**Background**
Builders of servo-driven machine axes need a planetary gearbox with a motor flange. It sits between a servo motor and the machine, and trades speed for torque. About 1,500 a year are wanted. The maker is a drive-technology works with cutting, forming, welding, gear-making, heat-treatment and grinding shops, and has suppliers of castings, forgings, mouldings, sintered parts, coatings and standard machine parts.

**Goals**
- Ratio exactly 5:1, output turning the same way as the motor.
- Output torque 175 Nm continuous and 280 Nm peak, in both directions, without yielding.
- Life 30,000 h at 175 Nm with the motor at 1,500 rpm. No relubrication.
- Motor speed up to 5,500 rpm.
- Backlash at the output no more than 0.15 degrees.
- The output shaft bears 1,350 N across its middle and 1,900 N along it, either way, together, for 30,000 h at 100 rpm.
- The motor can be fitted and changed with hand tools, in any attitude, without opening the lubricated space.

**Constraints**
- Motor: IEC 60072 flange FF165, with a 130 mm spigot 3.5 mm long, four M10 screws on a 165 mm circle at 45 degrees, and a flange 12 mm thick. The shaft is plain, 24 mm in diameter and 50 mm long, without a key.
- Machine: 80 mm centring bore that takes a spigot 4 mm long, and four M10 screws on a 100 mm circle at 45 degrees.
- Output shaft: 25 h7, ending 55 mm from the mounting face, with an M10 centre thread.
- Width and height at most 155 mm. Length from the motor face to the shaft's end at most 210 mm.
- Mass at most 7.5 kg.
- IP54 with the motor fitted, from -25 to 90 °C.

---

## What the torque does inside

I design for about 11% more than the brief's loads: 195 Nm continuous, 312 Nm peak, and 1,500 N across and 2,100 N along the shaft. Speed is 6,500 rpm. At 98% efficiency the motor side carries 312/(5 × 0.98) = 64 Nm. The fixed ring reacts four fifths of the output torque, 250 Nm.

## Choices that set the layout

| Question | Chosen | Alternative, and why it loses |
|---|---|---|
| Planets | Three | Two raise each pin's load by half and cut needle life from about 70,000 to 18,000 h. Four leave 3.5 mm between tooth tips for the carrier's posts. |
| Module, with 24, 36 and 96 teeth | 0.8 | Module 1 puts the ring's roots at 98.5 mm. Keeping the same rim then needs a 135 mm body and a heavier ring, carrier and planets. |
| Ring | Is the middle of the housing | A thin ring in an aluminium barrel saves about 0.6 kg, but adds a joint that must carry 250 Nm and another fit between bearings and teeth. |
| Output bearings | One each side of the planets | Two 6207s side by side span 17 mm; the outer one lasts about 15,000 h. |
| Motor shaft | Clamped straight into the input hub | A separate coupling on a 50 mm input stub brings the length to about 237 mm. A key has no keyway to use. |

The ratio is 1 + 96/24 = 5, and (24 + 96)/3 = 40 is whole, so three planets space evenly.

## Teeth and planets

Each pin carries 312/(3 × 0.024) = 4.3 kN, and each tooth mesh half of that, 2.17 kN. Over 24 mm of face, 2,167/(24 × 0.8) = 113 MPa. A combined root factor of about 4.3 makes that 485 MPa before load factors, which calls for case-hardened 20MnCr5.

Each planet runs on a full row of twelve 4 mm needles, straight between an 11.5 mm pin and a 19.51 mm bore. The row is rated at about 31 kN. At 195 Nm and 1,500 rpm this gives about 70,000 h, or 44,000 h if one planet takes 15% more than its share.

Every tooth is 0.016 mm thin. With 0.01 mm needle play, backlash is (0.032 + 0.010)/24 rad = 0.10 degrees.

## Carrier and output shaft in one piece

A single piece needs no joint between carrier and shaft. The 25 mm shaft sees 16 × 312,000/(π × 25³) = 102 MPa in torsion, before the notch effect of its 1 mm fillet.

The bearing centres are 49.2 mm apart and the side load is 45.3 mm beyond the outer one. The 6207 therefore carries 1,500 × 94.5/49.2 = 2.9 kN. With thrust, its equivalent load is about 0.56 × 2.88 + 1.4 × 2.1 = 4.55 kN, so it lasts (27/4.55)³ = 209 million turns, about 35,000 h at 100 rpm. It locates the shaft both ways; the 61813 at the motor end floats in the ring.

## Gripping a plain shaft

The hub's neck has a 1.2 mm wall and four closed slots. A slit collar squeezes it with one M6 screw. At 16 Nm the screw pulls about 16/(0.2 × 0.006) = 13.3 kN. An ideal band would hold 2π × 0.12 × 13.3 kN × 0.012 m = 120 Nm. Stiffness in neck and collar takes some of that, so I estimate 93 Nm.

The screw is reached through a plugged side hole. A small pin in a slot's end keeps the loose collar under that hole in any attitude. The sun is shrunk into the hub's nose.

## Joints, centring and mass

The input flange, carrier bearing and output housing all centre in 85 mm seats that are ground from the ring's teeth. Four M8 screws clamp adapter and flange to the ring. On the output side, four M6 screws at 10 Nm give about 33 kN, hence 4 kN of friction at 0.12. This joint passes on the motor's reaction as well as the ring's, 312 Nm in all, or 312/0.05 = 6.2 kN, so two 5 mm spring pins join in; in single shear they hold 17.5 kN together.

The adapter has about 580 cm³ of metal. Iron or steel would add 2.6 to 3 kg and break the mass limit, so it is aluminium. It is 140 mm square because a round flange around the motor screws would exceed 155 mm.

## Making 1,500 a year

This volume suits bar, tube and plate without casting tools.

| Piece | Material | Process | What it asks of the shape |
|---|---|---|---|
| Motor adapter | aluminium 6061-T6 | Sawn, milled, bored, anodised | Motor face, recess and register in one chucking |
| Input flange | aluminium 6061-T6 | Turned, drilled | Spigots and bearing seat in one chucking |
| Output housing | aluminium 6061-T6 | Turned, drilled, tapped, anodised | Pilot, seat and spigot in one chucking |
| Ring gear | 42CrMo4 | Turned tube, broached, nitrided, seats ground, blackened | Open path for the broach |
| Output shaft | 42CrMo4 | Turned, milled, bored, ground | Round window corners, wheel reliefs |
| Input hub | 42CrMo4 | Turned, slotted, ground | Round slot ends, wheel reliefs |
| Clamp collar | 42CrMo4 | Turned, drilled, tapped, slit | Flat screw seat, balance holes |
| Sun, three planets | 20MnCr5 | Turned, hobbed, case-hardened, ground | Hob run-out, grinding stock |
| Three planet pins | 100Cr6 | Turned, hardened, centreless ground | Plain cylinder with a lead |

Bought parts are bearings, needles, thrust washers, seals, circlips, shim, spring pins, screws and plug. The input seal is FKM because its lip runs at π × 0.03 × 6,500/60 = 10 m/s.

## Order of assembly

1. Load each planet with greased needles. Slide planets and washers into the carrier, press in the pins, then fit the narrow bearing.
2. Fit the 6207, the thickest shim that goes, and the circlip in the output housing. Pin and screw on the ring.
3. Press the carrier into the output bearing; add its circlip and seal.
4. Shrink the sun into the hub. Build hub, bearing, circlips, seal, collar, pin and clamp screw into the input flange.
5. Meter in 20 ml of grease and turn the sun into mesh.
6. Fit the adapter with sealant, its screws and the plug. Run in and measure backlash.

## Verdict against the brief

| Target | Verdict |
|---|---|
| 5:1, same direction | Met |
| 175 and 280 Nm | To be tested: tooth roots calculate at 485 MPa before load factors, which I must work out before release with the shaft's notch, and the clamp's 93 Nm against 64 Nm is an estimate |
| 30,000 h at 175 Nm, no relubrication | To be tested: needles calculate at 44,000 h with uneven sharing; flank and grease life are unproven and still to be calculated |
| 5,500 rpm | To be tested for heat and balance; the input bearing is rated for 13,000 rpm |
| Backlash 0.15 degrees | To be tested: 0.10 nominal, about 0.12 with the loosest needles, before tooth errors |
| Shaft loads for 30,000 h | Met by calculation, about 35,000 h at 100 rpm |
| Motor change | Met: side access, and a seal between clamp and gears |
| Motor and machine interfaces | Met: recess 130 H7, 4.5 mm deep; hub bore ends at 52 mm for the 50 mm shaft; M10 on 165 mm. Pilot 80 h7, 4 mm long; M10 on 100 mm; shaft 25 h7 ends at 55 mm, with M10 thread |
| Width and height 155 mm | Met, 140 mm |
| Length 210 mm | Met, 186.5 mm |
| Mass 7.5 kg | Met, 6.45 kg; my own aim was 6.0 kg |
| IP54, -25 to 90 °C | To be tested, including a cold start on the FKM lip; if it leaks, the seal needs a low-temperature grade |

There are four weak spots; pin grip and heat stay open:
- **Pin grip:** each pin has only 5.7 mm of press grip, half its diameter. Reversing torque rocks it there, so the fit must stay 0.031 to 0.045 mm tight. Creep and fretting are yet to be calculated; if they show, the output cheek must be thicker.
- **Output bearing:** its life under full shaft load falls in proportion to speed.
- **Heat:** at 195 Nm and 1,500 rpm, 2% of the motor's 6.25 kW is about 125 W, which must leave through the housing and flanges. I haven't worked out the housing's temperature, and the buyer has yet to say what heat machine and motor can take.
- **Flank grinding:** it is slow, with four gears in every gearbox.

design.py (build123d, millimetres) builds the pieces and their assembly, and ends with product, the parts list, where each made piece names the folder of its shop programs. Its other words: bodies: what moves as one, the first standing still; joins: how the copies of a body hold; joints: a tree, each at 0 in the pose drawn; couples: gears, screws, belts and cables; order: each copy with the way it comes from, and how far; show: about six seconds of the product at work; stands: false if it is held, hung or bolted down; mounted: what a wall, door or bench holds; planet: wheels on a carrier; part_of: the larger machine; yearly: how many are made in a year; spec: the ratings, loads, sizes and flows of such a product; fills: oil, gas, sand, potting or vacuum in a vessel, not drawn; tolerances: datums, sizes and fits that matter, by piece.

FILE: design.py
"""Planetary servo gearbox, size 120, 5:1, with a 140 mm motor flange."""
import math

from build123d import *


# Each piece has its axis on z, toward the output. A name in _Y is a distance from the motor face.
EDGE, FINE_EDGE = 0.5, 0.3  # edge breaks
LEAD = 1  # lead-in chamfer
SEAT_FIT = 0.01  # a k5 journal is so much over its bearing's bore
RELIEF_W, RELIEF_DROP = 2, 0.6  # grinding relief: width, and fall in diameter

# Bought parts
MOTOR_SCREW = (10, 30, 16, 8)  # ISO 4762: thread, length, head, key
ADAPTER_SCREW = (8, 55, 13, 6)
HOUSING_SCREW = (6, 35, 10, 5)
CLAMP_SCREW = (6, 20, 10, 5)  # tightened to 16 Nm
PLUG_D, PLUG_PITCH, PLUG_L, PLUG_KEY = 12, 1.5, 10, 6  # DIN 906: its taper binds and seals when flush
INPUT_BEARING = (35, 55, 10, 0.6)  # 61907: bore, outside, width, corner
CARRIER_BEARING = (65, 85, 10, 0.6)  # 61813; its outer ring floats
OUTPUT_BEARING = (35, 72, 17, 1.1)  # 6207; it takes the thrust both ways
NEEDLE_D, NEEDLE_L, NEEDLES = 4, 23.8, 12  # ISO 3096; a full row, which keys itself in the planet's bore
WASHER = (12, 26, 1)  # AS1226: bore, outside, thickness
SHIM = (56, 72, 1)  # DIN 988, picked to fill the gap between output bearing and circlip
INPUT_SEAL, OUTPUT_SEAL = (30, INPUT_BEARING[1]), (32, OUTPUT_BEARING[1])  # DIN 3760: shaft, bore
SEAL_W, SEAL_SINK = 7, 0.3
LIP_LEAD_DROP, LIP_LEAD_L, CASE_LEAD_RISE, CASE_LEAD_L = 2.8, 3, 0.8, 1.2  # lead-ins for a seal: on the diameter, and long
SHAFT_CLIP_T, SHAFT_GROOVE_D, SHAFT_GROOVE_W = 1.5, 33, 1.6  # DIN 471 35
BORE_CLIP_T, BORE_GROOVE_D, BORE_GROOVE_W = 2, 58, 2.15  # DIN 472 55
HOUSING_CLIP_T, HOUSING_GROOVE_D, HOUSING_GROOVE_W = 2.5, 75, 2.65  # DIN 472 72
BORE_CLIP = (BORE_GROOVE_D, BORE_CLIP_T, 6.8, 5, 7.2, 2.5)  # then lug, back, gap, plier holes
HOUSING_CLIP = (HOUSING_GROOVE_D, HOUSING_CLIP_T, 7.8, 6.4, 9.6, 3)
RING_PIN = (5, 20, 1, 1)  # ISO 8752: diameter, length, wall, taper
COLLAR_PIN = (2, 10, 0.4, 0.45)

# Tapped holes: thread, depth of thread, depth of drilling
TAP_DRILL = {6: 5, 8: 6.8, 10: 8.5, PLUG_D: PLUG_D - PLUG_PITCH}
CLEARANCE = {6: 6.6, 8: 9}
MOTOR_TAP, MOUNT_TAP, SHAFT_TAP = (10, 22, 27), (10, 17, 21), (10, 20, 25)
RING_INPUT_TAP, RING_OUTPUT_TAP, PLUG_TAP = (8, 15, 19), (6, 14, 17), (PLUG_D, 15, 48)

# Gears: spur, 20 degrees
MODULE, PRESSURE_ANGLE = 0.8, 20
SUN_TEETH, PLANET_TEETH, PLANETS = 24, 36, 3
RING_TEETH = SUN_TEETH + 2 * PLANET_TEETH
RATIO = 1 + RING_TEETH / SUN_TEETH
ORBIT = MODULE * (SUN_TEETH + PLANET_TEETH) / 2
THINNING = 0.016  # of every tooth: with the needles' play, 0.1 degrees of backlash at the output
PLANET_ANGLES = [90 + k * 360 // PLANETS for k in range(PLANETS)]
PLANET_W, PLANET_PLAY = 24, 0.3
PIN_D, PIN_L, PIN_FIT, PIN_LEAD_L = 11.5, 43.5, 0.045, 1  # inner raceway; tight in the output cheek only
NEEDLE_PLAY = 0.01
PLANET_BORE_D = PIN_D + 2 * NEEDLE_D + NEEDLE_PLAY  # outer raceway
SUN_W, SHANK_D, SHANK_L, SHANK_FIT = 27, 16, 20, 0.05  # shrunk into the hub's nose, beyond the bearing

# Motor adapter: IEC 60072 flange FF165
SQUARE, CORNER_D, ADAPTER_L = 140, 185, 57.5
RECESS_D, RECESS_L, MOTOR_CIRCLE = 130, 4.5, 165
MOTOR_FLANGE_T = 12  # the motor screws stand out by the flange that they will hold
CAVITY_D, FLANGE_Y = 73, 29
BODY_D, BODY_CIRCLE = 115, 100
ADAPTER_SINK_D, ADAPTER_SINK_Y = 14, 15
CLAMP_Y, CLAMP_DROP = 21.5, 17.5  # line of the clamp screw and its plug, under the axis
REGISTER_D, REGISTER_L = 82, 3  # centres the adapter on the input flange
HOLLOW_D, HOLLOW_L = 132, 22  # undercut that lightens the block

# Input flange
INPUT_BEARING_Y, INPUT_FLOAT = 41.5, 0.3  # the float lets the motor shaft grow
FLANGE_L, FLANGE_MOUTH_D = ADAPTER_L - FLANGE_Y, 72
FLANGE_WALL, FLANGE_WALL_D, FLANGE_DISC_D, FLANGE_DISC_T = 2, 50.5, 114.8, 6
INPUT_SEAL_Y = INPUT_BEARING_Y + INPUT_BEARING[2] + INPUT_FLOAT + BORE_CLIP_T

# Input hub, for a plain IEC 60072 shaft of 24 x 50, and its collar
HUB_Y, HUB_L, NECK_D = RECESS_L, 67.5, 26.5
SLIP = 0.03  # the neck is so much under the collar's bore
HUB_BORE_D = 24.02  # 24 F6, so that a j6 or k6 shaft slides in
HUB_BORE_L = 47.5
STOP_D, STOP_L, HUB_SHOULDER_D, HUB_SHOULDER_L = 27.6, 8.5, 40, 1.5
SLOT_W, SLOT_FROM, SLOT_TO, SLOT_ANGLES = 2.4, 12, 32.5, range(5, 360, 90)
SUN_Y = HUB_Y + HUB_L - SHANK_L
COLLAR_D, COLLAR_W, SLIT_W = 47, 15, 2
COLLAR_Y = CLAMP_Y - COLLAR_W / 2
COLLAR_MOUTH_D, COLLAR_MOUTH_L = 27, 8  # clear of the neck, so that the collar grips the middle of the slots
COLLAR_PIN_Y = HUB_Y + SLOT_FROM + SLOT_W / 2
COLLAR_PIN_R, COLLAR_PIN_ANGLE = 12.25, SLOT_ANGLES[2]  # its tip in a slot's end keeps the loose collar on
SINK_D, CLAMP_SEAT = 11, 7.5  # M6 counterbore, and its floor from the slit
SPOT_D, SPOT_L, SPOT_R, SPOT_ANGLES = 5, 0.3, 18, (-40, -65, -115)  # shallow marks in the face
BALANCE_L, BALANCE_ANGLES = 12, (-65, -115, -150)  # holes from behind that balance slit and counterbore

# Ring gear; the flange, the carrier bearing and the output housing all centre in one bore size
RING_Y, RING_L = ADAPTER_L, 44
RING_SEAT_D, RING_SEAT_L, RING_TEETH_L, RING_TIP_D = CARRIER_BEARING[1], 15.5, 25.5, 75.4
RING_PIN_ANGLES, RING_PIN_DEPTH = (15, 195), 10.5
LIGHTENING_D, LIGHTENING_ANGLES = 10, (30, 45, 60)  # holes between each two screws

# Output housing: planetary 120 face, spigot 80 and four M10 on 100
HOUSING_Y, HOUSING_L = RING_Y + RING_L, 30
PILOT_D, PILOT_L, SPIGOT_L = 80, 4, 2.7
CHAMBER_D, CHAMBER_L, HOUSING_WALL_D, HOUSING_SINK_L = 77, 3.5, 65, 7

# Output shaft of the planetary 120 face, 25 x 55, in one piece with the planet carrier
SHAFT_D, SHAFT_L, SHAFT_REACH, SHAFT_FILLET = 25, 50, 55, 1
CARRIER_Y, CARRIER_D, CARRIER_L, CARRIER_STEP_D, CARRIER_STEP_L = 62, 71, 45, 63.5, 3
CARRIER_BORE_D, CARRIER_BORE_L, ABUTMENT_D, ABUTMENT_L = 31.5, 38, 42, 0.7
WINDOW_FROM, WINDOW_W, WINDOW_R, WINDOW_FLOOR = 11, 39, 6, 7
WINDOW_L = PLANET_W + 2 * WASHER[2] + PLANET_PLAY
PIN_FLOOR, KNOCK_OUT_D = 44, 5  # each pin stops on a floor, with a hole for the air and a drift
OUTPUT_L = HOUSING_Y + HOUSING_L + SHAFT_REACH - CARRIER_Y
OUTPUT_BEARING_Y = CARRIER_Y + CARRIER_L + ABUTMENT_L
SHIM_Y = OUTPUT_BEARING_Y + OUTPUT_BEARING[2]
OUTPUT_SEAL_Y = SHIM_Y + SHIM[2] + HOUSING_CLIP_T
PLANET_Y = CARRIER_Y + WINDOW_FROM + (WINDOW_L - PLANET_W) / 2

# Turned outlines from the motor end: (diameter, z), then a chamfer, or a radius if negative
NEST_FLOOR = FLANGE_Y + REGISTER_L
ADAPTER_BORE = [(RECESS_D, 0, EDGE), (RECESS_D, RECESS_L), (CAVITY_D, RECESS_L, EDGE), (CAVITY_D, FLANGE_Y),
                (REGISTER_D, FLANGE_Y), (REGISTER_D, NEST_FLOOR, FINE_EDGE), (BODY_D, NEST_FLOOR), (BODY_D, ADAPTER_L, EDGE)]

FLANGE_SEAT, FLANGE_SEAL, FLANGE_DISC = INPUT_BEARING_Y - FLANGE_Y, INPUT_SEAL_Y - FLANGE_Y, FLANGE_L - FLANGE_DISC_T
FLANGE_END = FLANGE_SEAL + SEAL_W + SEAL_SINK
FLANGE_OUTSIDE = [(REGISTER_D, 0, FINE_EDGE), (REGISTER_D, FLANGE_DISC), (FLANGE_DISC_D, FLANGE_DISC), (FLANGE_DISC_D, FLANGE_L, EDGE),
                  (RING_SEAT_D, FLANGE_L), (RING_SEAT_D, FLANGE_END, EDGE)]
FLANGE_BORE = [(FLANGE_MOUTH_D, 0, EDGE), (FLANGE_MOUTH_D, FLANGE_SEAT - FLANGE_WALL), (FLANGE_WALL_D, FLANGE_SEAT - FLANGE_WALL),
               (FLANGE_WALL_D, FLANGE_SEAT), (INPUT_BEARING[1], FLANGE_SEAT), (INPUT_BEARING[1], FLANGE_END - CASE_LEAD_L),
               (INPUT_BEARING[1] + CASE_LEAD_RISE, FLANGE_END)]

RING_TEETH_END = RING_SEAT_L + RING_TEETH_L
RING_OUTSIDE = [(BODY_D, 0, EDGE), (BODY_D, RING_L)]
RING_BORE = [(RING_SEAT_D, 0, EDGE), (RING_SEAT_D, RING_SEAT_L, -EDGE), (RING_TIP_D, RING_SEAT_L),
             (RING_TIP_D, RING_TEETH_END), (RING_SEAT_D, RING_TEETH_END, -EDGE), (RING_SEAT_D, RING_L, FINE_EDGE)]

HOUSING_SEAT, HOUSING_SEAL, HOUSING_END = OUTPUT_BEARING_Y - HOUSING_Y, OUTPUT_SEAL_Y - HOUSING_Y, HOUSING_L + PILOT_L
HOUSING_OUTSIDE = [(RING_SEAT_D, -SPIGOT_L, FINE_EDGE), (RING_SEAT_D, 0), (BODY_D, 0), (BODY_D, HOUSING_L, EDGE),
                   (PILOT_D, HOUSING_L), (PILOT_D, HOUSING_END, EDGE)]
HOUSING_BORE = [(CHAMBER_D, -SPIGOT_L, EDGE), (CHAMBER_D, CHAMBER_L), (HOUSING_WALL_D, CHAMBER_L), (HOUSING_WALL_D, HOUSING_SEAT),
                (OUTPUT_BEARING[1], HOUSING_SEAT), (OUTPUT_BEARING[1], HOUSING_END - CASE_LEAD_L),
                (OUTPUT_BEARING[1] + CASE_LEAD_RISE, HOUSING_END)]

HUB_JOURNAL, NOSE_D = INPUT_BEARING[0] + SEAT_FIT, INPUT_SEAL[0]
NECK_L = COLLAR_Y + COLLAR_W - HUB_Y
HUB_CLIP = INPUT_BEARING_Y - HUB_Y
HUB_SEAT = HUB_CLIP + INPUT_BEARING[2]
NOSE_FROM = HUB_SEAT + HUB_SHOULDER_L
HUB_OUTSIDE = [(NECK_D - SLIP, 0, 0.2), (NECK_D - SLIP, NECK_L), (STOP_D, NECK_L), (STOP_D, NECK_L + STOP_L, -EDGE),
               (HUB_JOURNAL, NECK_L + STOP_L, EDGE), (HUB_JOURNAL, HUB_SEAT), (HUB_SHOULDER_D, HUB_SEAT),
               (HUB_SHOULDER_D, NOSE_FROM, EDGE), (NOSE_D, NOSE_FROM), (NOSE_D, HUB_L - LIP_LEAD_L), (NOSE_D - LIP_LEAD_DROP, HUB_L)]
HUB_BORE = [(HUB_BORE_D, 0, 0.2), (HUB_BORE_D, HUB_BORE_L), (SHANK_D, HUB_BORE_L), (SHANK_D, HUB_L, EDGE)]

COLLAR_OUTSIDE = [(COLLAR_D, 0, EDGE), (COLLAR_D, COLLAR_W, EDGE)]
COLLAR_BORE = [(COLLAR_MOUTH_D, 0, FINE_EDGE), (COLLAR_MOUTH_D, COLLAR_MOUTH_L - LEAD), (NECK_D, COLLAR_MOUTH_L), (NECK_D, COLLAR_W, FINE_EDGE)]

CARRIER_JOURNAL, OUTPUT_JOURNAL, LAND_D = CARRIER_BEARING[0] + SEAT_FIT, OUTPUT_BEARING[0] + SEAT_FIT, OUTPUT_SEAL[0]
CARRIER_STEP, OUTPUT_SEAT, OUTPUT_CLIP = CARRIER_L - CARRIER_STEP_L, CARRIER_L + ABUTMENT_L, SHIM_Y - CARRIER_Y
LAND_FROM, SHAFT_FROM = OUTPUT_SEAL_Y - CARRIER_Y, OUTPUT_L - SHAFT_L
OUTPUT_OUTSIDE = [(CARRIER_JOURNAL, 0, EDGE), (CARRIER_JOURNAL, CARRIER_BEARING[2]), (CARRIER_D, CARRIER_BEARING[2], FINE_EDGE),
                  (CARRIER_D, CARRIER_STEP, EDGE), (CARRIER_STEP_D, CARRIER_STEP), (CARRIER_STEP_D, CARRIER_L, EDGE),
                  (ABUTMENT_D, CARRIER_L), (ABUTMENT_D, OUTPUT_SEAT), (OUTPUT_JOURNAL, OUTPUT_SEAT), (OUTPUT_JOURNAL, LAND_FROM, EDGE),
                  (LAND_D, LAND_FROM, -EDGE), (LAND_D, SHAFT_FROM - LIP_LEAD_L), (LAND_D - LIP_LEAD_DROP, SHAFT_FROM),
                  (SHAFT_D, SHAFT_FROM, -SHAFT_FILLET), (SHAFT_D, OUTPUT_L, EDGE)]
OUTPUT_BORE = [(CARRIER_BORE_D, 0, EDGE), (CARRIER_BORE_D, CARRIER_BORE_L), (0, CARRIER_BORE_L), (0, OUTPUT_L)]

SUN_D, PLANET_D, SUN_L = MODULE * (SUN_TEETH + 2), MODULE * (PLANET_TEETH + 2), SHANK_L + SUN_W
SUN_OUTSIDE = [(SHANK_D + SHANK_FIT, 0, LEAD), (SHANK_D + SHANK_FIT, SHANK_L), (SUN_D, SHANK_L), (SUN_D, SUN_L, EDGE)]
PLANET_OUTSIDE = [(PLANET_D, 0, EDGE), (PLANET_D, PLANET_W, EDGE)]
PLANET_BORE = [(PLANET_BORE_D, 0, FINE_EDGE), (PLANET_BORE_D, PLANET_W, FINE_EDGE)]
PIN_OUTSIDE = [(PIN_D, 0, EDGE), (PIN_D, PIN_L - PIN_LEAD_L), (PIN_D - PIN_LEAD_L, PIN_L)]

UP = (Align.CENTER, Align.CENTER, Align.MIN)
DOWN = (Align.CENTER, Align.CENTER, Align.MAX)


def polar(radius, angle):
    return radius * math.cos(math.radians(angle)), radius * math.sin(math.radians(angle))


MOTOR_HOLES = [polar(MOTOR_CIRCLE / 2, a) for a in range(45, 360, 90)]
MOUNT_HOLES = [polar(BODY_CIRCLE / 2, a) for a in range(45, 360, 90)]
BODY_HOLES = [polar(BODY_CIRCLE / 2, a) for a in range(0, 360, 90)]
RING_PIN_HOLES = [polar(BODY_CIRCLE / 2, a) for a in RING_PIN_ANGLES]
LIGHTENING_HOLES = [polar(BODY_CIRCLE / 2, screw + a) for screw in range(0, 360, 90) for a in LIGHTENING_ANGLES]
PIN_HOLES = [polar(ORBIT, a) for a in PLANET_ANGLES]
SPOTS = [polar(SPOT_R, a) for a in SPOT_ANGLES]
BALANCE_HOLES = [polar(SPOT_R, a) for a in BALANCE_ANGLES]


def half_section(outside, bore=None):
    """The face between two turned outlines, with their chamfers and radii."""
    corners = outside + (bore or [(0, outside[0][1]), (0, outside[-1][1])])[::-1]
    with BuildSketch(Plane.XZ) as section:
        Polygon(*[(d / 2, z) for d, z, *_ in corners], align=None)
        for d, z, size in (c for c in corners if len(c) == 3):
            corner = section.vertices().sort_by_distance((d / 2, z, 0))[0]
            chamfer(corner, size) if size > 0 else fillet(corner, -size)
    return section.sketch


def groove(outer, inner, start, width):
    return half_section([(outer, start), (outer, start + width)], [(inner, start), (inner, start + width)])


def relief(d, start):
    """An undercut beside a shoulder, where a grinding wheel runs out."""
    return groove(d, d - RELIEF_DROP, start, RELIEF_W)


def drilled(d, depth):
    """A blind hole down from z = 0, with the point of a 140 degree drill."""
    with BuildPart() as hole:
        Cylinder(d / 2, depth, align=DOWN)
        with Locations((0, 0, -depth)):
            Cone(0, d / 2, d / 2 * math.tan(math.radians(20)), align=DOWN)
    return hole.part


def tapped(thread, thread_depth, depth):
    with BuildPart() as hole:
        add(drilled(TAP_DRILL[thread], depth))
        Cylinder(thread / 2, thread_depth, align=DOWN)
    return hole.part


def flank(teeth, low, high, thinning):
    """An involute from radius low to high, as (radius, degrees from the tooth's middle)."""
    pressure = math.radians(PRESSURE_ANGLE)
    base = MODULE * teeth / 2 * math.cos(pressure)
    at_base = (math.pi / 2 - thinning / MODULE) / teeth + math.tan(pressure) - pressure
    radii = [low + (high - low) * k / 5 for k in range(6)]
    leans = [math.acos(min(1, base / r)) for r in radii]
    return [(r, math.degrees(at_base - math.tan(lean) + lean)) for r, lean in zip(radii, leans)]


def gear_outline(teeth, thinning=THINNING):
    """Teeth 1.25 modules each side of the pitch circle, rounded at both ends; the blank trims the tips."""
    pitch, step = MODULE * teeth / 2, 360 / teeth
    side = flank(teeth, pitch - 1.1 * MODULE, pitch + 1.1 * MODULE, thinning)
    with BuildSketch() as outline:
        with BuildLine():
            for middle in (k * step for k in range(teeth)):
                rise = Spline([polar(r, middle - a) for r, a in side])
                fall = Spline([polar(r, middle + a) for r, a in reversed(side)])
                ThreePointArc(rise @ 1, polar(pitch + 1.25 * MODULE, middle), fall @ 0)
                ThreePointArc(fall @ 1, polar(pitch - 1.25 * MODULE, middle + step / 2), polar(side[0][0], middle + step - side[0][1]))
        make_face()
    return outline.sketch


def make_motor_adapter():
    with BuildPart() as adapter:
        with BuildSketch():
            Rectangle(SQUARE, SQUARE)
            Circle(CORNER_D / 2, mode=Mode.INTERSECT)
        extrude(amount=ADAPTER_L)
        chamfer(adapter.edges().filter_by(Plane.XY), EDGE)
        revolve(half_section([(2 * CORNER_D, 0), (2 * CORNER_D, ADAPTER_L)], ADAPTER_BORE), mode=Mode.INTERSECT)
        revolve(groove(HOLLOW_D, BODY_D, NEST_FLOOR, HOLLOW_L), mode=Mode.SUBTRACT)
        with Locations(*MOTOR_HOLES):
            add(tapped(*MOTOR_TAP), rotation=(180, 0, 0), mode=Mode.SUBTRACT)
        with Locations(Rot(180, 0, 0)), Locations(*BODY_HOLES):
            CounterBoreHole(CLEARANCE[ADAPTER_SCREW[0]] / 2, ADAPTER_SINK_D / 2, ADAPTER_SINK_Y)
        with Locations((SQUARE / 2, CLAMP_DROP, CLAMP_Y)):  # the key's way to the clamp screw
            add(tapped(*PLUG_TAP), rotation=(0, 90, 0), mode=Mode.SUBTRACT)
    return adapter.part


def make_input_flange():
    with BuildPart() as flange:
        revolve(half_section(FLANGE_OUTSIDE, FLANGE_BORE))
        revolve(groove(BORE_GROOVE_D, INPUT_BEARING[1], FLANGE_SEAL - BORE_GROOVE_W, BORE_GROOVE_W), mode=Mode.SUBTRACT)
        with Locations(*BODY_HOLES):
            Hole(CLEARANCE[ADAPTER_SCREW[0]] / 2)
    return flange.part


def make_ring_gear():
    with BuildPart() as ring:
        revolve(half_section(RING_OUTSIDE, RING_BORE))
        extrude(gear_outline(RING_TEETH, -THINNING), RING_L, mode=Mode.SUBTRACT)
        with Locations(*BODY_HOLES):
            add(tapped(*RING_INPUT_TAP), rotation=(180, 0, 0), mode=Mode.SUBTRACT)
        with Locations((0, 0, RING_L)):
            with Locations(*BODY_HOLES):
                add(tapped(*RING_OUTPUT_TAP), mode=Mode.SUBTRACT)
            with Locations(*RING_PIN_HOLES):
                add(drilled(RING_PIN[0], RING_PIN_DEPTH), mode=Mode.SUBTRACT)
        with Locations(*LIGHTENING_HOLES):
            Hole(LIGHTENING_D / 2)
    return ring.part


def make_output_housing():
    with BuildPart() as housing:
        revolve(half_section(HOUSING_OUTSIDE, HOUSING_BORE))
        revolve(groove(HOUSING_GROOVE_D, OUTPUT_BEARING[1], HOUSING_SEAL - HOUSING_GROOVE_W, HOUSING_GROOVE_W), mode=Mode.SUBTRACT)
        with Locations((0, 0, HOUSING_L)):
            with Locations(*BODY_HOLES):
                CounterBoreHole(CLEARANCE[HOUSING_SCREW[0]] / 2, SINK_D / 2, HOUSING_SINK_L)
            with Locations(*MOUNT_HOLES):
                add(tapped(*MOUNT_TAP), mode=Mode.SUBTRACT)
        with Locations(*RING_PIN_HOLES):
            add(drilled(RING_PIN[0], RING_PIN_DEPTH), rotation=(180, 0, 0), mode=Mode.SUBTRACT)
    return housing.part


def make_output_shaft():
    with BuildPart() as shaft:
        revolve(half_section(OUTPUT_OUTSIDE, OUTPUT_BORE))
        revolve(relief(CARRIER_JOURNAL, CARRIER_BEARING[2] - RELIEF_W), mode=Mode.SUBTRACT)
        revolve(relief(OUTPUT_JOURNAL, OUTPUT_SEAT), mode=Mode.SUBTRACT)
        revolve(groove(OUTPUT_JOURNAL, SHAFT_GROOVE_D, OUTPUT_CLIP, SHAFT_GROOVE_W), mode=Mode.SUBTRACT)
        with BuildSketch(*[Plane.YZ.rotated((0, 0, a)).offset(WINDOW_FLOOR) for a in PLANET_ANGLES]):
            with Locations((0, WINDOW_FROM + WINDOW_L / 2)):
                RectangleRounded(WINDOW_W, WINDOW_L, WINDOW_R)
        extrude(amount=CARRIER_D / 2, mode=Mode.SUBTRACT)
        with Locations(*PIN_HOLES):
            Cylinder(PIN_D / 2, WINDOW_FROM, align=UP, mode=Mode.SUBTRACT)
            Cylinder((PIN_D - PIN_FIT) / 2, PIN_FLOOR, align=UP, mode=Mode.SUBTRACT)
            Hole(KNOCK_OUT_D / 2)
        with Locations((0, 0, OUTPUT_L)):
            add(tapped(*SHAFT_TAP), mode=Mode.SUBTRACT)
    return shaft.part


def make_input_hub():
    with BuildPart() as hub:
        revolve(half_section(HUB_OUTSIDE, HUB_BORE))
        revolve(groove(HUB_JOURNAL, SHAFT_GROOVE_D, HUB_CLIP - SHAFT_GROOVE_W, SHAFT_GROOVE_W), mode=Mode.SUBTRACT)
        revolve(relief(HUB_JOURNAL, HUB_SEAT - RELIEF_W), mode=Mode.SUBTRACT)
        revolve(relief(NOSE_D, NOSE_FROM), mode=Mode.SUBTRACT)
        revolve(relief(HUB_BORE_D + RELIEF_DROP, HUB_BORE_L - RELIEF_W), mode=Mode.SUBTRACT)
        for angle in SLOT_ANGLES:  # closed slots let the neck give under the collar
            with BuildSketch(Plane.YZ.rotated((0, 0, angle))):
                with Locations((0, (SLOT_FROM + SLOT_TO) / 2)):
                    SlotOverall(SLOT_TO - SLOT_FROM, SLOT_W, rotation=90)
            extrude(amount=STOP_D, mode=Mode.SUBTRACT)
    return hub.part


def make_clamp_collar():
    thread = CLAMP_SCREW[0]
    with BuildPart() as collar:
        revolve(half_section(COLLAR_OUTSIDE, COLLAR_BORE))
        with Locations(Location((CLAMP_SEAT, CLAMP_DROP, COLLAR_W / 2), (0, 90, 0))):
            Cylinder(SINK_D / 2, COLLAR_D, align=UP, mode=Mode.SUBTRACT)
            Cylinder(CLEARANCE[thread] / 2, CLAMP_SEAT, align=DOWN, mode=Mode.SUBTRACT)
            Hole(thread / 2)
        Box(SLIT_W, COLLAR_D, COLLAR_W, align=(Align.CENTER, Align.MIN, Align.MIN), mode=Mode.SUBTRACT)
        with Locations(*SPOTS):
            Cylinder(SPOT_D / 2, SPOT_L, align=UP, mode=Mode.SUBTRACT)
        with Locations((0, 0, COLLAR_W)), Locations(*BALANCE_HOLES):
            add(drilled(SPOT_D, BALANCE_L), mode=Mode.SUBTRACT)
        with Locations(Rot(0, 0, COLLAR_PIN_ANGLE) * Location((0, 0, COLLAR_PIN_Y - COLLAR_Y), (0, 90, 0))):
            Cylinder(COLLAR_PIN[0] / 2, COLLAR_D, align=UP, mode=Mode.SUBTRACT)
    return collar.part


def make_sun_gear():
    with BuildPart() as sun:
        revolve(half_section(SUN_OUTSIDE))
        extrude(gear_outline(SUN_TEETH), SUN_L, mode=Mode.INTERSECT)
        revolve(relief(SHANK_D + SHANK_FIT, SHANK_L - RELIEF_W), mode=Mode.SUBTRACT)
    return sun.part


def make_planet_gear():
    with BuildPart() as planet:
        revolve(half_section(PLANET_OUTSIDE, PLANET_BORE))
        extrude(gear_outline(PLANET_TEETH), PLANET_W, mode=Mode.INTERSECT)
    return planet.part


def make_planet_pin():
    with BuildPart() as pin:
        revolve(half_section(PIN_OUTSIDE))
    return pin.part


def make_cap_screw(thread, length, head, key):
    with BuildPart() as screw:
        revolve(half_section([(thread, -length, 0.6), (thread, 0), (head, 0), (head, thread, 0.07 * thread)]))
        with BuildSketch(Plane.XY.offset(thread)):
            RegularPolygon(key / 2, 6, major_radius=False)
        extrude(amount=-0.55 * thread, mode=Mode.SUBTRACT)
    return screw.part


def make_access_plug():
    with BuildPart() as plug:
        Cylinder(PLUG_D / 2, PLUG_L, align=DOWN)  # the thread tapers 1:16 and is drawn plain at its major diameter
        chamfer(plug.edges().sort_by(Axis.Z)[0], 0.6 * PLUG_PITCH)
        chamfer(plug.edges().sort_by(Axis.Z)[-1], FINE_EDGE)
        with BuildSketch():
            RegularPolygon(PLUG_KEY / 2, 6, major_radius=False)
        extrude(amount=-PLUG_L / 2, mode=Mode.SUBTRACT)
    return plug.part


def make_outer_ring(bore, outside, width, corner):
    mean, rim = (bore + outside) / 4, 0.1 * (outside - bore)
    with BuildPart() as ring:
        Cylinder(outside / 2, width, align=UP)
        chamfer(ring.edges().filter_by(GeomType.CIRCLE), corner)
        Hole(mean - rim + 0.05)
        with Locations((0, 0, 0), (0, 0, width)):  # the seals lie a little below the faces
            Cylinder(mean + rim, 0.06 * width, mode=Mode.SUBTRACT)
        with Locations((0, 0, width / 2)):
            Cylinder(mean + rim, 0.7 * width, mode=Mode.SUBTRACT)
    return ring.part


def make_inner_ring(bore, outside, width, corner):
    mean, rim = (bore + outside) / 4, 0.1 * (outside - bore)
    with BuildPart() as ring:
        Cylinder(mean - rim, width, align=UP)
        with Locations((0, 0, width / 2)):
            Cylinder(mean + rim - 0.05, 0.66 * width)  # balls and cage
        Hole(bore / 2)
        chamfer(ring.edges().filter_by(GeomType.CIRCLE).group_by(SortBy.RADIUS)[0], corner)
    return ring.part


def make_needle_roller():
    with BuildPart() as needle:
        Cylinder(NEEDLE_D / 2, NEEDLE_L)
        chamfer(needle.edges().filter_by(GeomType.CIRCLE), FINE_EDGE)
    return needle.part


def make_washer(bore, outside, thickness):
    with BuildPart() as washer:
        Cylinder(outside / 2, thickness, align=UP)
        Hole(bore / 2 + 0.03)  # as sold, the hole runs a little over
    return washer.part


def make_seal(shaft, bore):
    r = shaft / 2
    case = [(0.08, 0), (0, 0.1), (0, 0.9), (0.08, 1), (0.3, 1), (0.34, 0.95), (0.34, 0.28)]
    lip = [(0.3, 0.28), (0.25, 0.42), (0.3, 0.56), (0.3, 0.76), (0.36, 0.8), (0.36, 0.88), (0.3, 0.95), (0.23, 0.95),
            (0, 0.72), (0.205, 0.28), (0.22, 0)]
    with BuildPart() as seal:
        with BuildSketch(Plane.XZ):
            Polygon(*[(bore / 2 - a * SEAL_W, b * SEAL_W) for a, b in case], *[(r + a * SEAL_W, b * SEAL_W) for a, b in lip], align=None)
            with Locations((r + 0.34 * SEAL_W, 0.66 * SEAL_W)):
                Circle(0.07 * SEAL_W)  # garter spring
        revolve()
    return seal.part


def make_shaft_circlip(lug=5.6, back=3.9, gap=5, hole=2.5):
    inner = SHAFT_GROOVE_D / 2
    with BuildPart() as clip:
        with BuildSketch() as flat:
            with Locations((0, 0.2 * back)):
                Circle(inner + 0.8 * back)
            with Locations((-gap, -0.6 * inner), (gap, -0.6 * inner)):
                Rectangle(gap, inner + lug, align=(Align.CENTER, Align.MAX))
            Circle(inner + lug, mode=Mode.INTERSECT)
            Circle(inner, mode=Mode.SUBTRACT)
            Rectangle(gap, inner + 2 * lug, align=(Align.CENTER, Align.MAX), mode=Mode.SUBTRACT)
            fillet(flat.vertices(), 0.15 * back)
            down = math.sqrt((inner + lug - hole) ** 2 - gap ** 2)
            with Locations((-gap, -down), (gap, -down)):
                Circle(hole / 2, mode=Mode.SUBTRACT)
        extrude(amount=SHAFT_CLIP_T)
    return clip.part


def make_bore_circlip(groove_d, thickness, lug, back, gap, hole):
    outer = groove_d / 2
    reach, across = outer - lug + hole, gap / 2 + hole
    turn = math.asin(across / reach)
    with BuildPart() as clip:
        with BuildSketch() as flat:
            Circle(outer + back)
            with Locations((0, -0.2 * back)):
                Circle(outer - 0.8 * back, mode=Mode.SUBTRACT)
            with Locations(Rot(0, 0, math.degrees(turn))), Locations((-gap / 4, -outer)):
                Rectangle(2 * hole + gap / 2, 2 * lug)
            mirror(about=Plane.YZ)
            Circle(outer, mode=Mode.INTERSECT)
            Rectangle(gap, 2 * outer, align=(Align.CENTER, Align.MAX), mode=Mode.SUBTRACT)
            fillet(flat.vertices(), 0.2 * back)
            with Locations(*[(side * across, -reach * math.cos(turn)) for side in (-1, 1)]):
                Circle(hole / 2, mode=Mode.SUBTRACT)
        extrude(amount=thickness)
    return clip.part


def make_spring_pin(d, length, wall, taper):
    with BuildPart() as pin:
        Cylinder(d / 2, length, align=DOWN)
        chamfer(pin.edges().filter_by(GeomType.CIRCLE), taper, wall / 2)
        Hole(d / 2 - wall)
        with Locations((0, -d / 2)):
            Box(0.12 * d, d, length, align=DOWN, mode=Mode.SUBTRACT)
    return pin.part


AXIS_Z = SQUARE / 2


def at(y, place=(0, 0), turn=0):
    """Lays a piece along the gearbox's axis; its own y then points down."""
    return Location((0, y, AXIS_Z), (-90, 0, 0)) * Pos(*place) * Rot(0, 0, turn)


if __name__ == "__main__":
    flip, across = Rot(180, 0, 0), Rot(0, 90, 0)
    planet, pin, washer = make_planet_gear(), make_planet_pin(), make_washer(*WASHER)
    needle, shaft_circlip, ring_pin = make_needle_roller(), make_shaft_circlip(), make_spring_pin(*RING_PIN)
    motor_screw, adapter_screw, housing_screw = (make_cap_screw(*s) for s in (MOTOR_SCREW, ADAPTER_SCREW, HOUSING_SCREW))
    needle_row = PolarLocations((PIN_D + PLANET_BORE_D) / 4, NEEDLES).locations
    washer_ys = (CARRIER_Y + WINDOW_FROM, CARRIER_Y + WINDOW_FROM + WINDOW_L - WASHER[2])
    assembly = Compound(children=[
        at(0) * make_motor_adapter(),  # Motor adapter-1
        at(FLANGE_Y) * make_input_flange(),  # Input flange-1
        at(RING_Y) * make_ring_gear(),  # Ring gear-1
        at(HOUSING_Y) * make_output_housing(),  # Output housing-1
        at(CARRIER_Y) * make_output_shaft(),  # Output shaft-1
        at(HUB_Y) * make_input_hub(),  # Input hub-1
        at(COLLAR_Y) * make_clamp_collar(),  # Clamp collar-1
        at(SUN_Y, turn=180 / SUN_TEETH) * make_sun_gear(),  # Sun gear-1
        *[at(PLANET_Y, p) * planet for p in PIN_HOLES],  # Planet gear
        *[at(CARRIER_Y + PIN_FLOOR - PIN_L, p) * pin for p in PIN_HOLES],  # Planet pin
        *[at(PLANET_Y + PLANET_W / 2, p) * place * needle for p in PIN_HOLES for place in needle_row],  # Needle roller
        *[at(y, p) * washer for p in PIN_HOLES for y in washer_ys],  # Thrust washer
        at(INPUT_BEARING_Y) * make_outer_ring(*INPUT_BEARING),  # Input bearing outer ring-1
        at(INPUT_BEARING_Y) * make_inner_ring(*INPUT_BEARING),  # Input bearing inner ring-1
        at(CARRIER_Y) * make_outer_ring(*CARRIER_BEARING),  # Carrier bearing outer ring-1
        at(CARRIER_Y) * make_inner_ring(*CARRIER_BEARING),  # Carrier bearing inner ring-1
        at(OUTPUT_BEARING_Y) * make_outer_ring(*OUTPUT_BEARING),  # Output bearing outer ring-1
        at(OUTPUT_BEARING_Y) * make_inner_ring(*OUTPUT_BEARING),  # Output bearing inner ring-1
        at(SHIM_Y) * make_washer(*SHIM),  # Shim ring-1
        at(OUTPUT_SEAL_Y + SEAL_W) * flip * make_seal(*OUTPUT_SEAL),  # Output seal-1
        at(INPUT_SEAL_Y) * make_seal(*INPUT_SEAL),  # Input seal-1
        at(INPUT_BEARING_Y - SHAFT_CLIP_T) * shaft_circlip,  # Hub circlip-1
        at(SHIM_Y) * shaft_circlip,  # Output circlip-1
        at(INPUT_SEAL_Y - BORE_CLIP_T) * make_bore_circlip(*BORE_CLIP),  # Bore circlip-1
        at(OUTPUT_SEAL_Y - HOUSING_CLIP_T) * make_bore_circlip(*HOUSING_CLIP),  # Housing circlip-1
        at(COLLAR_PIN_Y, turn=COLLAR_PIN_ANGLE) * Pos(COLLAR_PIN_R + COLLAR_PIN[1], 0) * across * make_spring_pin(*COLLAR_PIN),  # Collar spring pin-1
        *[at(HOUSING_Y + RING_PIN[1] / 2, p) * ring_pin for p in RING_PIN_HOLES],  # Ring spring pin
        *[at(-MOTOR_FLANGE_T, p) * flip * motor_screw for p in MOTOR_HOLES],  # Motor screw
        *[at(ADAPTER_SINK_Y, p) * flip * adapter_screw for p in BODY_HOLES],  # Adapter screw
        *[at(HOUSING_Y + HOUSING_L - HOUSING_SINK_L, p) * housing_screw for p in BODY_HOLES],  # Housing screw
        Pos(CLAMP_SEAT, CLAMP_Y, AXIS_Z - CLAMP_DROP) * across * make_cap_screw(*CLAMP_SCREW),  # Clamp screw-1
        Pos(SQUARE / 2, CLAMP_Y, AXIS_Z - CLAMP_DROP) * across * make_access_plug(),  # Access plug-1
    ])


def copies(name, count):
    return [f"{name}-{k + 1}" for k in range(count)]


def rings(bearing):
    return [f"{bearing} bearing outer ring-1", f"{bearing} bearing inner ring-1"]


def bought(name, material, finish, grams, **more):
    return {"bought": name, "material": material, "finish": finish, "grams": grams, **more}


def bearing_unit(bearing, name, outer_grams, inner_grams):
    return {f"{bearing} bearing outer ring": bought(name, "bearing steel 100Cr6", "ground steel", outer_grams),
            f"{bearing} bearing inner ring": bought(name, "bearing steel 100Cr6", "ground steel", inner_grams)}


def put(names, way, travel):
    return {"put": names, "from": way, "travel": travel}


def outward(angle):
    x, down = polar(1, angle)
    return [x, 0, -down]


def fit(d, z, size, **more):
    return {"at": [d / 2, 0, z], "size": size, **more}


def level(d, z, within):
    return {"at": [d / 2, 0, z], "place": within}


def planet_steps(k):
    """A planet's greased bore takes its row of needles, then it slides into its window between two washers."""
    way = outward(PLANET_ANGLES[k - 1])
    row = copies("Needle roller", k * NEEDLES)[-NEEDLES:]
    return [{"group": f"planet {k}", "steps": [
                {"put": [f"Planet gear-{k}"]}, put(row[::2], MOTOR_SIDE, 30), put(row[1::2], MOTOR_SIDE, 30)]},
            put([f"Thrust washer-{2 * k - 1}", f"Thrust washer-{2 * k}"], way, 40),
            put([f"@planet {k}"], way, 40)]


MOTOR_SIDE, OUTPUT_SIDE, PLUG_SIDE = [0, -1, 0], [0, 1, 0], [1, 0, 0]
EACH_PLANET = range(1, PLANETS + 1)
RATED_NM, PEAK_NM, EFFICIENCY = 195, 312, 0.98
SPIGOT_FIT = [0, 0.022]  # a transition fit in the ring gear
COAXIAL_TURNED, COAXIAL_GROUND = 0.025, 0.01  # zones for seats cut in one holding

product = {
    "name": "Planetary servo gearbox, size 120, 5:1, with motor flange",
    "yearly": 1500,
    "pieces": {
        "Motor adapter": {"folder": "motor_adapter", "material": "aluminium 6061-T6", "finish": "anodised aluminium",
                          "threads": [{"male": False, "d": PLUG_D, "pitch": PLUG_PITCH, "from": [SQUARE / 2, CLAMP_DROP, CLAMP_Y],
                                       "to": [SQUARE / 2 - PLUG_TAP[1], CLAMP_DROP, CLAMP_Y]}]},
        "Input flange": {"folder": "input_flange", "material": "aluminium 6061-T6", "finish": "aluminium"},
        "Ring gear": {"folder": "ring_gear", "material": "alloy steel 42CrMo4", "finish": "blackened steel"},
        "Output housing": {"folder": "output_housing", "material": "aluminium 6061-T6", "finish": "anodised aluminium"},
        "Output shaft": {"folder": "output_shaft", "material": "alloy steel 42CrMo4", "finish": "ground steel"},
        "Input hub": {"folder": "input_hub", "material": "alloy steel 42CrMo4", "finish": "steel"},
        "Clamp collar": {"folder": "clamp_collar", "material": "alloy steel 42CrMo4", "finish": "steel"},
        "Sun gear": {"folder": "sun_gear", "material": "case-hardening steel 20MnCr5", "finish": "steel"},
        "Planet gear": {"folder": "planet_gear", "material": "case-hardening steel 20MnCr5", "finish": "steel"},
        "Planet pin": {"folder": "planet_pin", "material": "bearing steel 100Cr6", "finish": "ground steel"},
        "Needle roller": bought("needle roller ISO 3096 4 x 23.8, grade 2, flat ends", "bearing steel 100Cr6", "ground steel", 2.3),
        "Thrust washer": bought("axial bearing washer AS1226, 12 x 26 x 1, hardened", "spring steel", "bright steel", 3),
        **bearing_unit("Input", "deep groove ball bearing 61907-2RZ C3, 35 x 55 x 10, 10.8 kN, 13000 rpm", 42, 38),
        **bearing_unit("Carrier", "deep groove ball bearing 61813 sealed, 65 x 85 x 10, 12 kN", 68, 62),
        **bearing_unit("Output", "deep groove ball bearing 6207 sealed C3, 35 x 72 x 17, 27 kN", 151, 139),
        "Shim ring": bought("shim ring 56 x 72 x 1, steel, DIN 988, picked from 0.8 to 1.2", "steel strip, cold rolled", "steel", 12.6),
        "Output seal": bought("rotary shaft seal 32 x 72 x 7, type A, nbr", "rubber NBR", "black rubber", 38),
        "Input seal": bought("rotary shaft seal 30 x 55 x 7, type A, fkm", "rubber FKM", "brown rubber", 25),
        "Hub circlip": bought("shaft circlip DIN 471 35 x 1.5, groove 33 x 1.6", "spring steel", "blackened spring steel", 4.1, flexible=True),
        "Output circlip": bought("shaft circlip DIN 471 35 x 1.5", "spring steel", "blackened spring steel", 4.1, flexible=True),
        "Bore circlip": bought("bore circlip DIN 472 55 x 2, groove 58 x 2.15", "spring steel", "blackened spring steel", 10, flexible=True),
        "Housing circlip": bought("bore circlip DIN 472 72 x 2.5, groove 75 x 2.65", "spring steel", "blackened spring steel", 20, flexible=True),
        "Collar spring pin": bought("slotted spring pin ISO 8752 2 x 10, heavy duty, 2.82 kN", "spring steel", "oiled spring steel", 0.15),
        "Ring spring pin": bought("slotted spring pin ISO 8752 5 x 20, heavy duty, 17.54 kN", "spring steel", "oiled spring steel", 1.8),
        "Motor screw": {"bought": "ISO4762 M10x30", "finish": "zinc steel"},
        "Adapter screw": {"bought": "ISO4762 M8x55", "finish": "zinc steel"},
        "Housing screw": {"bought": "ISO4762 M6x35", "finish": "zinc steel"},
        "Clamp screw": {"bought": "ISO4762 M6x20 12.9", "finish": "steel"},
        "Access plug": bought("taper screw plug DIN906 M12x1.5, steel, hexagon socket 6", "mild steel S235", "zinc steel", 6.9,
                              threads=[{"male": True, "d": PLUG_D, "pitch": PLUG_PITCH, "taper": "1:16", "from": [0, 0, 0], "to": [0, 0, -PLUG_L]}]),
    },
    "bodies": {
        "housing": ["Ring gear-1"],
        "input": ["Input hub-1", "Sun gear-1", "Clamp collar-1", "Collar spring pin-1", "Clamp screw-1", "Hub circlip-1",
                  "Input bearing inner ring-1"],
        "carrier": ["Output shaft-1", "Carrier bearing inner ring-1", "Output bearing inner ring-1", "Output circlip-1", *copies("Planet pin", PLANETS),
                    *copies("Thrust washer", 2 * PLANETS), *copies("Needle roller", NEEDLES * PLANETS)],  # needles roll and washers float
        **{f"planet {k}": [f"Planet gear-{k}"] for k in EACH_PLANET},
    },
    "joins": [
        ["Sun gear-1", "Input hub-1", "press"],
        ["Collar spring pin-1", "Clamp collar-1", "press"],
        ["Clamp collar-1", "Input hub-1", "clamp"],
        ["Input bearing inner ring-1", "Input hub-1", "press"],
        ["Carrier bearing inner ring-1", "Output shaft-1", "press"],
        ["Output bearing inner ring-1", "Output shaft-1", "press"],
        ["Hub circlip-1", "Input hub-1", "clamp"],
        ["Bore circlip-1", "Input flange-1", "snap"],
        ["Output circlip-1", "Output shaft-1", "snap"],
        ["Housing circlip-1", "Output housing-1", "snap"],
        ["Input seal-1", "Input flange-1", "press"],
        ["Output seal-1", "Output housing-1", "press"],
        *[[name, host, "press"] for name in copies("Ring spring pin", 2) for host in ("Ring gear-1", "Output housing-1")],
        *[[name, "Output shaft-1", "press"] for name in copies("Planet pin", PLANETS)],
    ],
    "joints": [
        {"name": "input", "type": "hinge", "on": "housing", "moves": "input", "at": [0, INPUT_BEARING_Y, AXIS_Z], "axis": OUTPUT_SIDE},
        {"name": "output", "type": "hinge", "on": "housing", "moves": "carrier", "at": [0, OUTPUT_BEARING_Y, AXIS_Z], "axis": OUTPUT_SIDE},
        *[{"name": f"planet {k}", "type": "hinge", "on": "carrier", "moves": f"planet {k}",
           "at": [x, PLANET_Y + PLANET_W / 2, AXIS_Z - down], "axis": OUTPUT_SIDE} for k, (x, down) in zip(EACH_PLANET, PIN_HOLES)],
    ],
    "couples": [
        {"follows": "output", "drive": "input", "ratio": 1 / RATIO, "between": ["Planet gear-1", "Sun gear-1"],
         "planet": True},  # all three planets roll between the sun and the fixed ring
        *[{"follows": f"planet {k}", "drive": "input", "ratio": -(1 - 1 / RATIO) * SUN_TEETH / PLANET_TEETH,
           "between": [f"Planet gear-{k}", "Sun gear-1"], "planet": True} for k in EACH_PLANET],
    ],
    "order": [
        {"group": "carrier", "steps": [
            {"put": ["Output shaft-1"]},
            *[step for k in EACH_PLANET for step in planet_steps(k)],
            put(copies("Planet pin", PLANETS), MOTOR_SIDE, 50),
            put(rings("Carrier"), MOTOR_SIDE, 15)]},
        {"group": "hub", "steps": [
            {"put": ["Input hub-1"]},
            put(["Sun gear-1"], OUTPUT_SIDE, 30)]},  # hub warm, sun chilled
        {"group": "input", "steps": [
            {"put": ["Input flange-1"]},
            put(rings("Input"), OUTPUT_SIDE, 30),
            put(["Bore circlip-1"], OUTPUT_SIDE, 20),
            put(["@hub"], OUTPUT_SIDE, 70),  # a sleeve backs the bearing's inner ring
            put(["Hub circlip-1"], MOTOR_SIDE, 50),  # its gap opposite the collar's slit, for balance
            put(["Input seal-1"], OUTPUT_SIDE, 55),  # up to the circlip
            put(["Clamp collar-1"], MOTOR_SIDE, 30),
            put(["Collar spring pin-1"], outward(COLLAR_PIN_ANGLE), 20),  # to depth, short of the hub's bore
            put(["Clamp screw-1"], PLUG_SIDE, 80)]},  # left loose until the motor shaft is in
        {"put": ["Output housing-1"]},
        put(rings("Output"), OUTPUT_SIDE, 35),
        put(["Shim ring-1"], OUTPUT_SIDE, 20),  # the thickest that lets the circlip in
        put(["Housing circlip-1"], OUTPUT_SIDE, 20),
        put(copies("Ring spring pin", 2), MOTOR_SIDE, 20),
        put(["Ring gear-1"], MOTOR_SIDE, 20),  # liquid sealant on both its end faces is not drawn
        put(copies("Housing screw", 4), OUTPUT_SIDE, 45),
        put(["@carrier"], MOTOR_SIDE, 135),  # a sleeve through the seal's bore backs the output bearing's inner ring
        put(["Output circlip-1"], OUTPUT_SIDE, 70),
        put(["Output seal-1"], OUTPUT_SIDE, 65),  # packed with grease, up to the circlip
        put(["@input"], MOTOR_SIDE, 55),
        put(["Motor adapter-1"], MOTOR_SIDE, 60),  # liquid sealant round the flange's disc is not drawn
        put(copies("Adapter screw", 4), MOTOR_SIDE, 75),
        put(["Access plug-1"], PLUG_SIDE, 20),
        put(copies("Motor screw", 4), MOTOR_SIDE, 25),
    ],
    "show": [{"move": {"input": 360 * RATIO}, "seconds": 6, "steady": True}],
    "fills": [{"in": "Ring gear-1", "of": "synthetic gear grease", "litres": 0.02}],
    "tolerances": {
        "Motor adapter": {"datums": [[SQUARE / 2 - 2, 0, 0], [RECESS_D / 2, 0, RECESS_L / 2]],
                          "features": [fit(RECESS_D, RECESS_L / 2, "H7"), fit(REGISTER_D, FLANGE_Y + 1, "H6", position=COAXIAL_TURNED)]},
        "Input flange": {"datums": [[RING_SEAT_D / 2 + 1.5, 0, FLANGE_L], [RING_SEAT_D / 2, 0, FLANGE_L + 1.5]],
                         "features": [fit(RING_SEAT_D, FLANGE_L + 1.5, SPIGOT_FIT), fit(REGISTER_D, 1.5, "js6", position=COAXIAL_TURNED),
                                      fit(INPUT_BEARING[1], FLANGE_SEAT + 5, "H6", position=COAXIAL_TURNED)]},
        "Ring gear": {"datums": [[RING_SEAT_D / 2 + 1.5, 0, 0], [RING_SEAT_D / 2, 0, RING_SEAT_L / 2]],
                      "features": [fit(RING_SEAT_D, RING_SEAT_L / 2, "H6"), fit(RING_SEAT_D, RING_L - 1.5, "H6", position=COAXIAL_GROUND)]},
        "Output housing": {"datums": [[RING_SEAT_D / 2 + 1.5, 0, 0], [RING_SEAT_D / 2, 0, -1]],
                           "features": [fit(RING_SEAT_D, -1, SPIGOT_FIT), fit(PILOT_D, HOUSING_END - 2, "h7"),
                                        fit(OUTPUT_BEARING[1], HOUSING_SEAT + 5, "JS6", position=COAXIAL_TURNED)]},
        "Output shaft": {"datums": [[ABUTMENT_D / 2 - 1, 0, OUTPUT_SEAT], [CARRIER_JOURNAL / 2, 0, 4]],
                         "features": [fit(SHAFT_D, OUTPUT_L - SHAFT_L / 2, "h7"), fit(CARRIER_JOURNAL, 4, "js5"),
                                      fit(OUTPUT_JOURNAL, OUTPUT_SEAT + 7, "js5", position=COAXIAL_GROUND), fit(LAND_D, LAND_FROM + 2, "h9", ra=0.4),
                                      level(SHAFT_GROOVE_D + 1, OUTPUT_CLIP + SHAFT_GROOVE_W, 0.05),
                                      *[{"at": [*p, z], "size": "H5", "position": 0.02}
                                        for p in PIN_HOLES for z in (WINDOW_FROM / 2, PIN_FLOOR - 3)]]},
        "Input hub": {"datums": [[HUB_SHOULDER_D / 2 - 1, 0, HUB_SEAT], [HUB_JOURNAL / 2, 0, HUB_CLIP + 4]],
                      "features": [fit(HUB_JOURNAL, HUB_CLIP + 4, "js5"), fit(HUB_BORE_D, 5, "H6", position=COAXIAL_GROUND),
                                   fit(SHANK_D, HUB_L - 5, "H6", position=COAXIAL_GROUND), fit(NECK_D - SLIP, 5, "h7"),
                                   fit(NOSE_D, NOSE_FROM + 6, "h9", ra=0.4)]},
        "Planet pin": {"features": [fit(PIN_D, PIN_L / 2, [-0.006, 0], ra=0.2)]},
        "Planet gear": {"features": [fit(PLANET_BORE_D, PLANET_W / 2, [-0.008, 0.001], ra=0.2)]},
        "Sun gear": {"features": [fit(SHANK_D + SHANK_FIT, SHANK_L / 2, "h5")]},
        "Clamp collar": {"features": [fit(NECK_D, COLLAR_W - 4, "H7")]},
    },
    "stands": False,
    "mounted": ["Output housing-1"],
    "part_of": "servo axis",
    "spec": {
        "mates": [["Output housing-1", "planetary 120"], ["Motor adapter-1", "IEC 90 B5 bell"]],  # recess and holes; the hub clamps a plain shaft
        "work": [{"drive": "input", "by": "motor", "out": "output", "travel": 360 / RATIO, "newtons": 1000 * RATED_NM,
                  "rated": 1000 * PEAK_NM / RATIO / EFFICIENCY}],  # the continuous load, and the motor's peak torque
        "loads": [{"joint": "output", "newton_metres": PEAK_NM},
                  {"on": "Output shaft-1", "newtons": 1500, "way": [0, 0, -1], "at": [0, CARRIER_Y + OUTPUT_L - SHAFT_L / 2, AXIS_Z]},
                  {"on": "Output shaft-1", "newtons": 2100, "way": MOTOR_SIDE, "at": [0, CARRIER_Y + OUTPUT_L, AXIS_Z]}],
        "size": [SQUARE, None, SQUARE], "rpm": 6500, "celsius": [-25, 90],
        "ip": 54,  # with the motor fitted
        "grams": 6000,
    },
}
